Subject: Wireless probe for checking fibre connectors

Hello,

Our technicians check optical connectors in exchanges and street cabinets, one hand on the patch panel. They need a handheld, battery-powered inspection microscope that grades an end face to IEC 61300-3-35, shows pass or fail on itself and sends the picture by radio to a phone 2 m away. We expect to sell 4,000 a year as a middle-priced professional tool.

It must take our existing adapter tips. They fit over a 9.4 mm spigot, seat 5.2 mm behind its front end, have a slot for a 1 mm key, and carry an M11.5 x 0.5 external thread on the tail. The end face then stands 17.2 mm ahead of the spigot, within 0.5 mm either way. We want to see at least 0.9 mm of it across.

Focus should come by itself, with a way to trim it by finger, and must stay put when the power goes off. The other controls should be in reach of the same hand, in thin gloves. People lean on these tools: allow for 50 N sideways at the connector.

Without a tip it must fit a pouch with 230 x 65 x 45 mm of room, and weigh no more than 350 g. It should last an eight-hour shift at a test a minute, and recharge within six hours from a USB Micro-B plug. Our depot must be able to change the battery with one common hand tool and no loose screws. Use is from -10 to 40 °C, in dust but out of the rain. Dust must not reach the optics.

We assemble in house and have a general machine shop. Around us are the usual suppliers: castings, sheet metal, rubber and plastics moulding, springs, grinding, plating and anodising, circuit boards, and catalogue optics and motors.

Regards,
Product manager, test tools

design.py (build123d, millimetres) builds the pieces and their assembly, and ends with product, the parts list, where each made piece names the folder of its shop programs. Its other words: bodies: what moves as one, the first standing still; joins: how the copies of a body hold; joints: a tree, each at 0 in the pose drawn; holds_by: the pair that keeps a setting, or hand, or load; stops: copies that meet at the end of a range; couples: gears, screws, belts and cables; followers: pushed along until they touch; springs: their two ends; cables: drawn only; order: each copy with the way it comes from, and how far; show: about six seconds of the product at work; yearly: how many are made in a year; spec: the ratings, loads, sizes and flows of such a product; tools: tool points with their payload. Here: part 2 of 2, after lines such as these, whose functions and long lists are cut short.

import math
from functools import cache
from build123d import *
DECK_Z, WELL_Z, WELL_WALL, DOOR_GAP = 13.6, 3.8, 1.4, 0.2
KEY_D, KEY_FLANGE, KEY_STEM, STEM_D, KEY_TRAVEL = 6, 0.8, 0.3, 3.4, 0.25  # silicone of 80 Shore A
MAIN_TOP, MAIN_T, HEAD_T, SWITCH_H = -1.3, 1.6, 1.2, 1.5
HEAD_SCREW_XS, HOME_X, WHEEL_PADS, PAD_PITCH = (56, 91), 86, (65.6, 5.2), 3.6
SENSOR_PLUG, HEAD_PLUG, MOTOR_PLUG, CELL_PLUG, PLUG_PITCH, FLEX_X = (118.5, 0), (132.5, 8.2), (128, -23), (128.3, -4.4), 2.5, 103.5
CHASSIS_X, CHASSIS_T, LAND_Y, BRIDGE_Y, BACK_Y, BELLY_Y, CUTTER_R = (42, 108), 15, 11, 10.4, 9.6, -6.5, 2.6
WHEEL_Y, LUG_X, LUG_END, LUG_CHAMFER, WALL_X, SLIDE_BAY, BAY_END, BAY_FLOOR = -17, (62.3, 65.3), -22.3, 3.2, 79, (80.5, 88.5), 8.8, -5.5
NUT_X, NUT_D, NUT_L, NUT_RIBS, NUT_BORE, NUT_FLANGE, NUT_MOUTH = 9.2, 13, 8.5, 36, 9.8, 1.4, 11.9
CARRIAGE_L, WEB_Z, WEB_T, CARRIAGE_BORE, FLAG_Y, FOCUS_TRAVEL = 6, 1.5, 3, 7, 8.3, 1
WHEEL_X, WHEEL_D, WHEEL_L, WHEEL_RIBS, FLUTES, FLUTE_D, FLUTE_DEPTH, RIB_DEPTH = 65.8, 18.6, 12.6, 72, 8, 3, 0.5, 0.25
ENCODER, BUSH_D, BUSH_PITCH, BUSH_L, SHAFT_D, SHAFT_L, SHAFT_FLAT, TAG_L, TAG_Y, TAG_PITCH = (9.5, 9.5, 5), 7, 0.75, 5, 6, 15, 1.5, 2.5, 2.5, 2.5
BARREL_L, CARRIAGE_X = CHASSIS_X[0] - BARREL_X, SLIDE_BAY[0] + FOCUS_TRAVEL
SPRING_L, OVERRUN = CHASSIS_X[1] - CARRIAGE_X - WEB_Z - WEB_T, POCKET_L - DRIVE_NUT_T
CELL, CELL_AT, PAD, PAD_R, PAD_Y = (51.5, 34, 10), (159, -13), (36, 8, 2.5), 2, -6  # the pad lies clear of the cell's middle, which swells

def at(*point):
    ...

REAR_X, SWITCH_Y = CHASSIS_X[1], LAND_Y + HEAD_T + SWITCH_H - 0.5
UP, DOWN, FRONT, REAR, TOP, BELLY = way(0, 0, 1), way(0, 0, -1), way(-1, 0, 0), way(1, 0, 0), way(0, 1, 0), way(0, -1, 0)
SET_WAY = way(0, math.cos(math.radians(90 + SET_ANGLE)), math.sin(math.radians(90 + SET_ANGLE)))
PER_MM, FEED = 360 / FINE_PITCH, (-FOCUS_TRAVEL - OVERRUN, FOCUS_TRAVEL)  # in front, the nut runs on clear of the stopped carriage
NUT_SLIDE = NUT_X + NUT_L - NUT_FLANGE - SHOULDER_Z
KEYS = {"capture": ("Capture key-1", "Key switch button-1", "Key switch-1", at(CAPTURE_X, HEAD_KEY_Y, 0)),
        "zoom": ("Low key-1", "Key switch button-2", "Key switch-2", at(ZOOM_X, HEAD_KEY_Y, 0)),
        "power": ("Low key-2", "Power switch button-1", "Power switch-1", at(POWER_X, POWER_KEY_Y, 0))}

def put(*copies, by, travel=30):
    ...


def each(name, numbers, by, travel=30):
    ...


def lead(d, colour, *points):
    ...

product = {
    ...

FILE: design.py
    # Shell screws have a dry nylon patch and take 0.05 Nm: no liquid locker may reach the PC-ABS. Barrel, encoder and set screw are locked
    # before the shells go on, the nose is bonded in a jig that sets its key, and the lead thread takes grease
    "joins": [
        ["Lower skin-1", "Lower shell-1", "overmould"], ["Upper skin-1", "Upper shell-1", "overmould"], ["Door skin-1", "Battery door-1", "overmould"],
        ["Nose window-1", "Nose-1", "glue"], ["Snout ring-1", "Chassis-1", "glue"],
        ["Nose-1", "Barrel-1", "glue"], ["Slot seal-1", "Chassis-1", "glue"], ["Guide rod-1", "Chassis-1", "press"], ["Carriage-1", "Lens tube-1", "press"],
        ["Objective-1", "Lens tube-1", "glue"], ["Lens retainer-1", "Lens tube-1", "glue"], ["Beam splitter-1", "Chassis-1", "glue"], ["Condenser-1", "Chassis-1", "glue"],
        ["Light pipe-1", "Lower shell-1", "glue"], ["Light pipe-2", "Lower shell-1", "glue"], ["Result light guide-1", "Lower shell-1", "glue"], ["Cell pad-1", "Battery door-1", "glue"],
        ["Key switch-1", "Head board-1", "solder"], ["Key switch-2", "Head board-1", "solder"], ["Power switch-1", "Main board-1", "solder"],
        *[[f"Insert-{n}", "Lower shell-1" if n <= 3 else "Upper shell-1", "press"] for n in range(1, 6)],  # knurled and melted in
    ],
    "joints": [
        # At the front of its slide the nut screws onto a tip, which isn't drawn
        {"name": "nut", "type": "turn-slide", "on": "frame", "moves": "nut", "at": at(NUT_X, 0, 0), "axis": FRONT, "range": [-0.1, NUT_SLIDE], "holds_by": "hand"},
        {"name": "wheel", "type": "hinge", "on": "frame", "moves": "wheel", "at": at(WHEEL_X, WHEEL_Y, 0), "axis": REAR},
        {"name": "motor", "type": "hinge", "on": "frame", "moves": "spindle", "at": at(REAR_X, WHEEL_Y, 0), "axis": REAR, "range": [-FEED[1] * PER_MM, -FEED[0] * PER_MM]},
        {"name": "feed", "type": "slide", "on": "frame", "moves": "drive nut", "at": at(CARRIAGE_X + OVERRUN, WHEEL_Y, 0), "axis": REAR, "range": list(FEED)},
        {"name": "focus", "type": "slide", "on": "frame", "moves": "lens", "at": at(CARRIAGE_X, 0, 0), "axis": REAR, "range": [-FOCUS_TRAVEL, FOCUS_TRAVEL]},
        # A key only rests on its switch's button, and floats 0.3 outward
        *[{"name": name, "type": "slide", "on": "frame", "moves": name, "at": place, "axis": BELLY, "range": [0, KEY_TRAVEL]} for name, (_, _, _, place) in KEYS.items()],
    ],
    "couples": [{"follows": "feed", "drive": "motor", "ratio": -1 / PER_MM, "between": ["Drive nut-1", "Focus screw-1"]}],
    "followers": [{"joint": "focus", "between": ["Carriage-1", "Drive nut-1"], "toward": -1}],
    "stops": [
        {"joint": "nut.slide", "at": NUT_SLIDE, "between": ["Tip nut-1", "Nose-1"]}, {"joint": "nut.slide", "at": -0.1, "between": ["Tip nut-1", "Barrel-1"]},
        *[{"joint": "focus", "at": end, "between": ["Carriage-1", "Chassis-1"]} for end in (-FOCUS_TRAVEL, FOCUS_TRAVEL)],
        {"joint": "feed", "at": FEED[0], "between": ["Drive nut-1", "Chassis-1"]},
        *[{"joint": name, "at": KEY_TRAVEL, "between": [button, body]} for name, (_, button, body, _) in KEYS.items()],
    ],
    "springs": [{"copy": "Preload spring-1", "from": ["frame", at(REAR_X, WHEEL_Y, 0)], "to": ["lens", at(REAR_X - SPRING_L, WHEEL_Y, 0)]}],
    "cables": [  # each ends in a plug and has a little slack
        *[lead(0.9, colour, ((CELL_AT[0] - CELL[0] / 2, CELL_PLUG[1] + PLUG_PITCH * k, WELL_Z + 7), (-1, 0, 0)),
               ((CELL_PLUG[0], CELL_PLUG[1] + PLUG_PITCH * k, WELL_Z + 4), (0, 0, -1)), ((CELL_PLUG[0], CELL_PLUG[1] + PLUG_PITCH * k, MAIN_TOP), (0, 0, -1)))
          for k, colour in ((-1, "red"), (0, "black"), (1, "white"))],
        *[lead(0.6, colour, ((REAR_X + 10, WHEEL_Y - 6.5, k), (1, 0, 0)), ((MOTOR_PLUG[0], MOTOR_PLUG[1] + k, MAIN_TOP + 0.5), (1, 0, 0)))
          for k, colour in ((1.5, "red"), (0.5, "blue"), (-0.5, "yellow"), (-1.5, "black"))],
        *[lead(0.6, colour, ((LUG_X[0] - ENCODER[2] - TAG_L + 0.5, WHEEL_Y + TAG_Y, k * TAG_PITCH), (0, 1, 0)), ((57 - k, -9.5, 8.4), (0, 1, 0)),
               ((WHEEL_PADS[0] - PAD_PITCH * k, LAND_Y, 8.2), (0, 1, 0)), ((WHEEL_PADS[0] - PAD_PITCH * k, LAND_Y + HEAD_T, WHEEL_PADS[1]), (0, -1, 0)))
          for k, colour in ((1, "green"), (0, "black"), (-1, "white"))],
        # The head board's flex makes a quarter turn, its contacts toward each board. Each flat flex is drawn as its two edge strands
        *[lead(0.5, "orange", ((REAR_X + 2.5, y, 0), (1, 0, 0)), ((SENSOR_PLUG[0], SENSOR_PLUG[1] + y, MAIN_TOP + 0.5), (1, 0, 0))) for y in (-5.75, 5.75)],
        *[lead(0.5, "orange", ((FLEX_X, LAND_Y + HEAD_T + 0.5, k), (1, 0, 0)), ((REAR_X + 8, HEAD_PLUG[1] + 2 - k, 3), (1, 0, 0)), ((HEAD_PLUG[0], HEAD_PLUG[1] - k, MAIN_TOP + 0.5), (1, 0, 0)))
          for k in (-2.25, 2.25)],
    ],

    "order": [  # skins are moulded on, and switches are reflowed with the boards' other parts
        {"group": "lens", "steps": [{"put": ["Lens tube-1"]}, put("Objective-1", by=FRONT), put("Lens retainer-1", by=FRONT)]},
        {"group": "nose", "steps": [{"put": ["Nose-1"]}, put("Nose window-1", by=FRONT), put("Tip nut-1", by=REAR)]},
        {"group": "carriage", "steps": [{"put": ["Carriage-1"]}, put("Drive nut-1", by=FRONT)]},
        {"group": "head board", "steps": [{"put": ["Head board-1"]}, put("Key switch-1", "Key switch button-1", by=TOP), put("Key switch-2", "Key switch button-2", by=TOP)]},
        {"group": "optics", "steps": [
            {"put": ["Chassis-1"]}, put("Snout ring-1", by=FRONT, travel=60), put("Barrel-1", by=FRONT), put("@carriage", by=UP), put("Guide rod-1", by=REAR), put("@lens", by=FRONT, travel=80), put("@nose", by=FRONT),
            put("Preload spring-1", by=REAR), put("Focus motor-1", "Focus screw-1", by=REAR), each("Small screw", (1, 2), REAR),
            put("Focus wheel-1", by=BELLY), put("Wheel encoder-1", "Encoder shaft-1", by=FRONT, travel=40), put("Wheel set screw-1", by=SET_WAY),
            put("Beam splitter-1", by=DOWN), put("Slot seal-1", by=DOWN), put("Condenser-1", by=TOP), put("Image sensor-1", by=REAR), each("Small screw", (3, 4), REAR),
            put("@head board", by=TOP), each("Small screw", (5, 6), TOP)]},
        {"group": "main board", "steps": [{"put": ["Main board-1"]}, put("Power switch-1", "Power switch button-1", by=UP)]},
        {"group": "upper", "steps": [{"put": ["Upper shell-1"]}, put("Upper skin-1", by=UP), each("Insert", (4, 5), UP)]},
        {"group": "door", "steps": [{"put": ["Battery door-1"]}, put("Door skin-1", by=UP), put("Cell pad-1", by=DOWN)]},
        {"put": ["Lower shell-1"]}, put("Lower skin-1", by=DOWN), each("Insert", (1, 2, 3), UP),
        put("@optics", by=UP), each("Shell screw", (4, 5), DOWN), put("@main board", by=UP),
        put("Capture key-1", "Low key-1", "Low key-2", "Result light guide-1", "Light pipe-1", "Light pipe-2", by=UP),
        put("@upper", by=UP), each("Shell screw", (1, 2, 3), UP), each("Case screw", (1, 2, 3), UP),
        put("Cell-1", by=UP), put("@door", by=UP), each("Door screw", (1, 2), UP),
    ],
    "show": [
        {"move": {"power": KEY_TRAVEL}, "seconds": 0.3}, {"move": {"power": 0}, "seconds": 0.2}, {"light": True, "seconds": 0.3},
        {"move": {"nut.slide": NUT_SLIDE}, "seconds": 0.8}, {"move": {"nut.turn": 360}, "seconds": 0.8},
        {"move": {"wheel": 360, "motor": PER_MM}, "seconds": 1.2}, {"move": {"wheel": -270, "motor": -0.75 * PER_MM}, "seconds": 1.4},
        {"move": {"capture": KEY_TRAVEL}, "seconds": 0.3}, {"move": {"capture": 0}, "seconds": 0.2}, {"move": {"nut.slide": 0, "motor": 0}, "seconds": 0.8},
    ],
    "spec": {
        "size": [207, 55, 39], "grams": 300, "volts": 3.7, "watts": 0.6, "run_hours": 8,  # 0.6 W is the mean at one test a minute, 1.5 W live
        "mates": [["Main board-1", "USB Micro-B"]],
        # This is the cell's swap. Tips, which aren't drawn, change by hand at the nut
        "swap": {"pull": UP, "grip": "Battery door-1", "tools": True, "undo": ["Door screw-1", "Door screw-2"]},
        # The load is spring, lens group's weight and drag together
        "work": [{"drive": "motor", "by": "motor", "out": "focus", "travel": 2 * FOCUS_TRAVEL, "newtons": 1.2, "rated": 2}],
    },
}
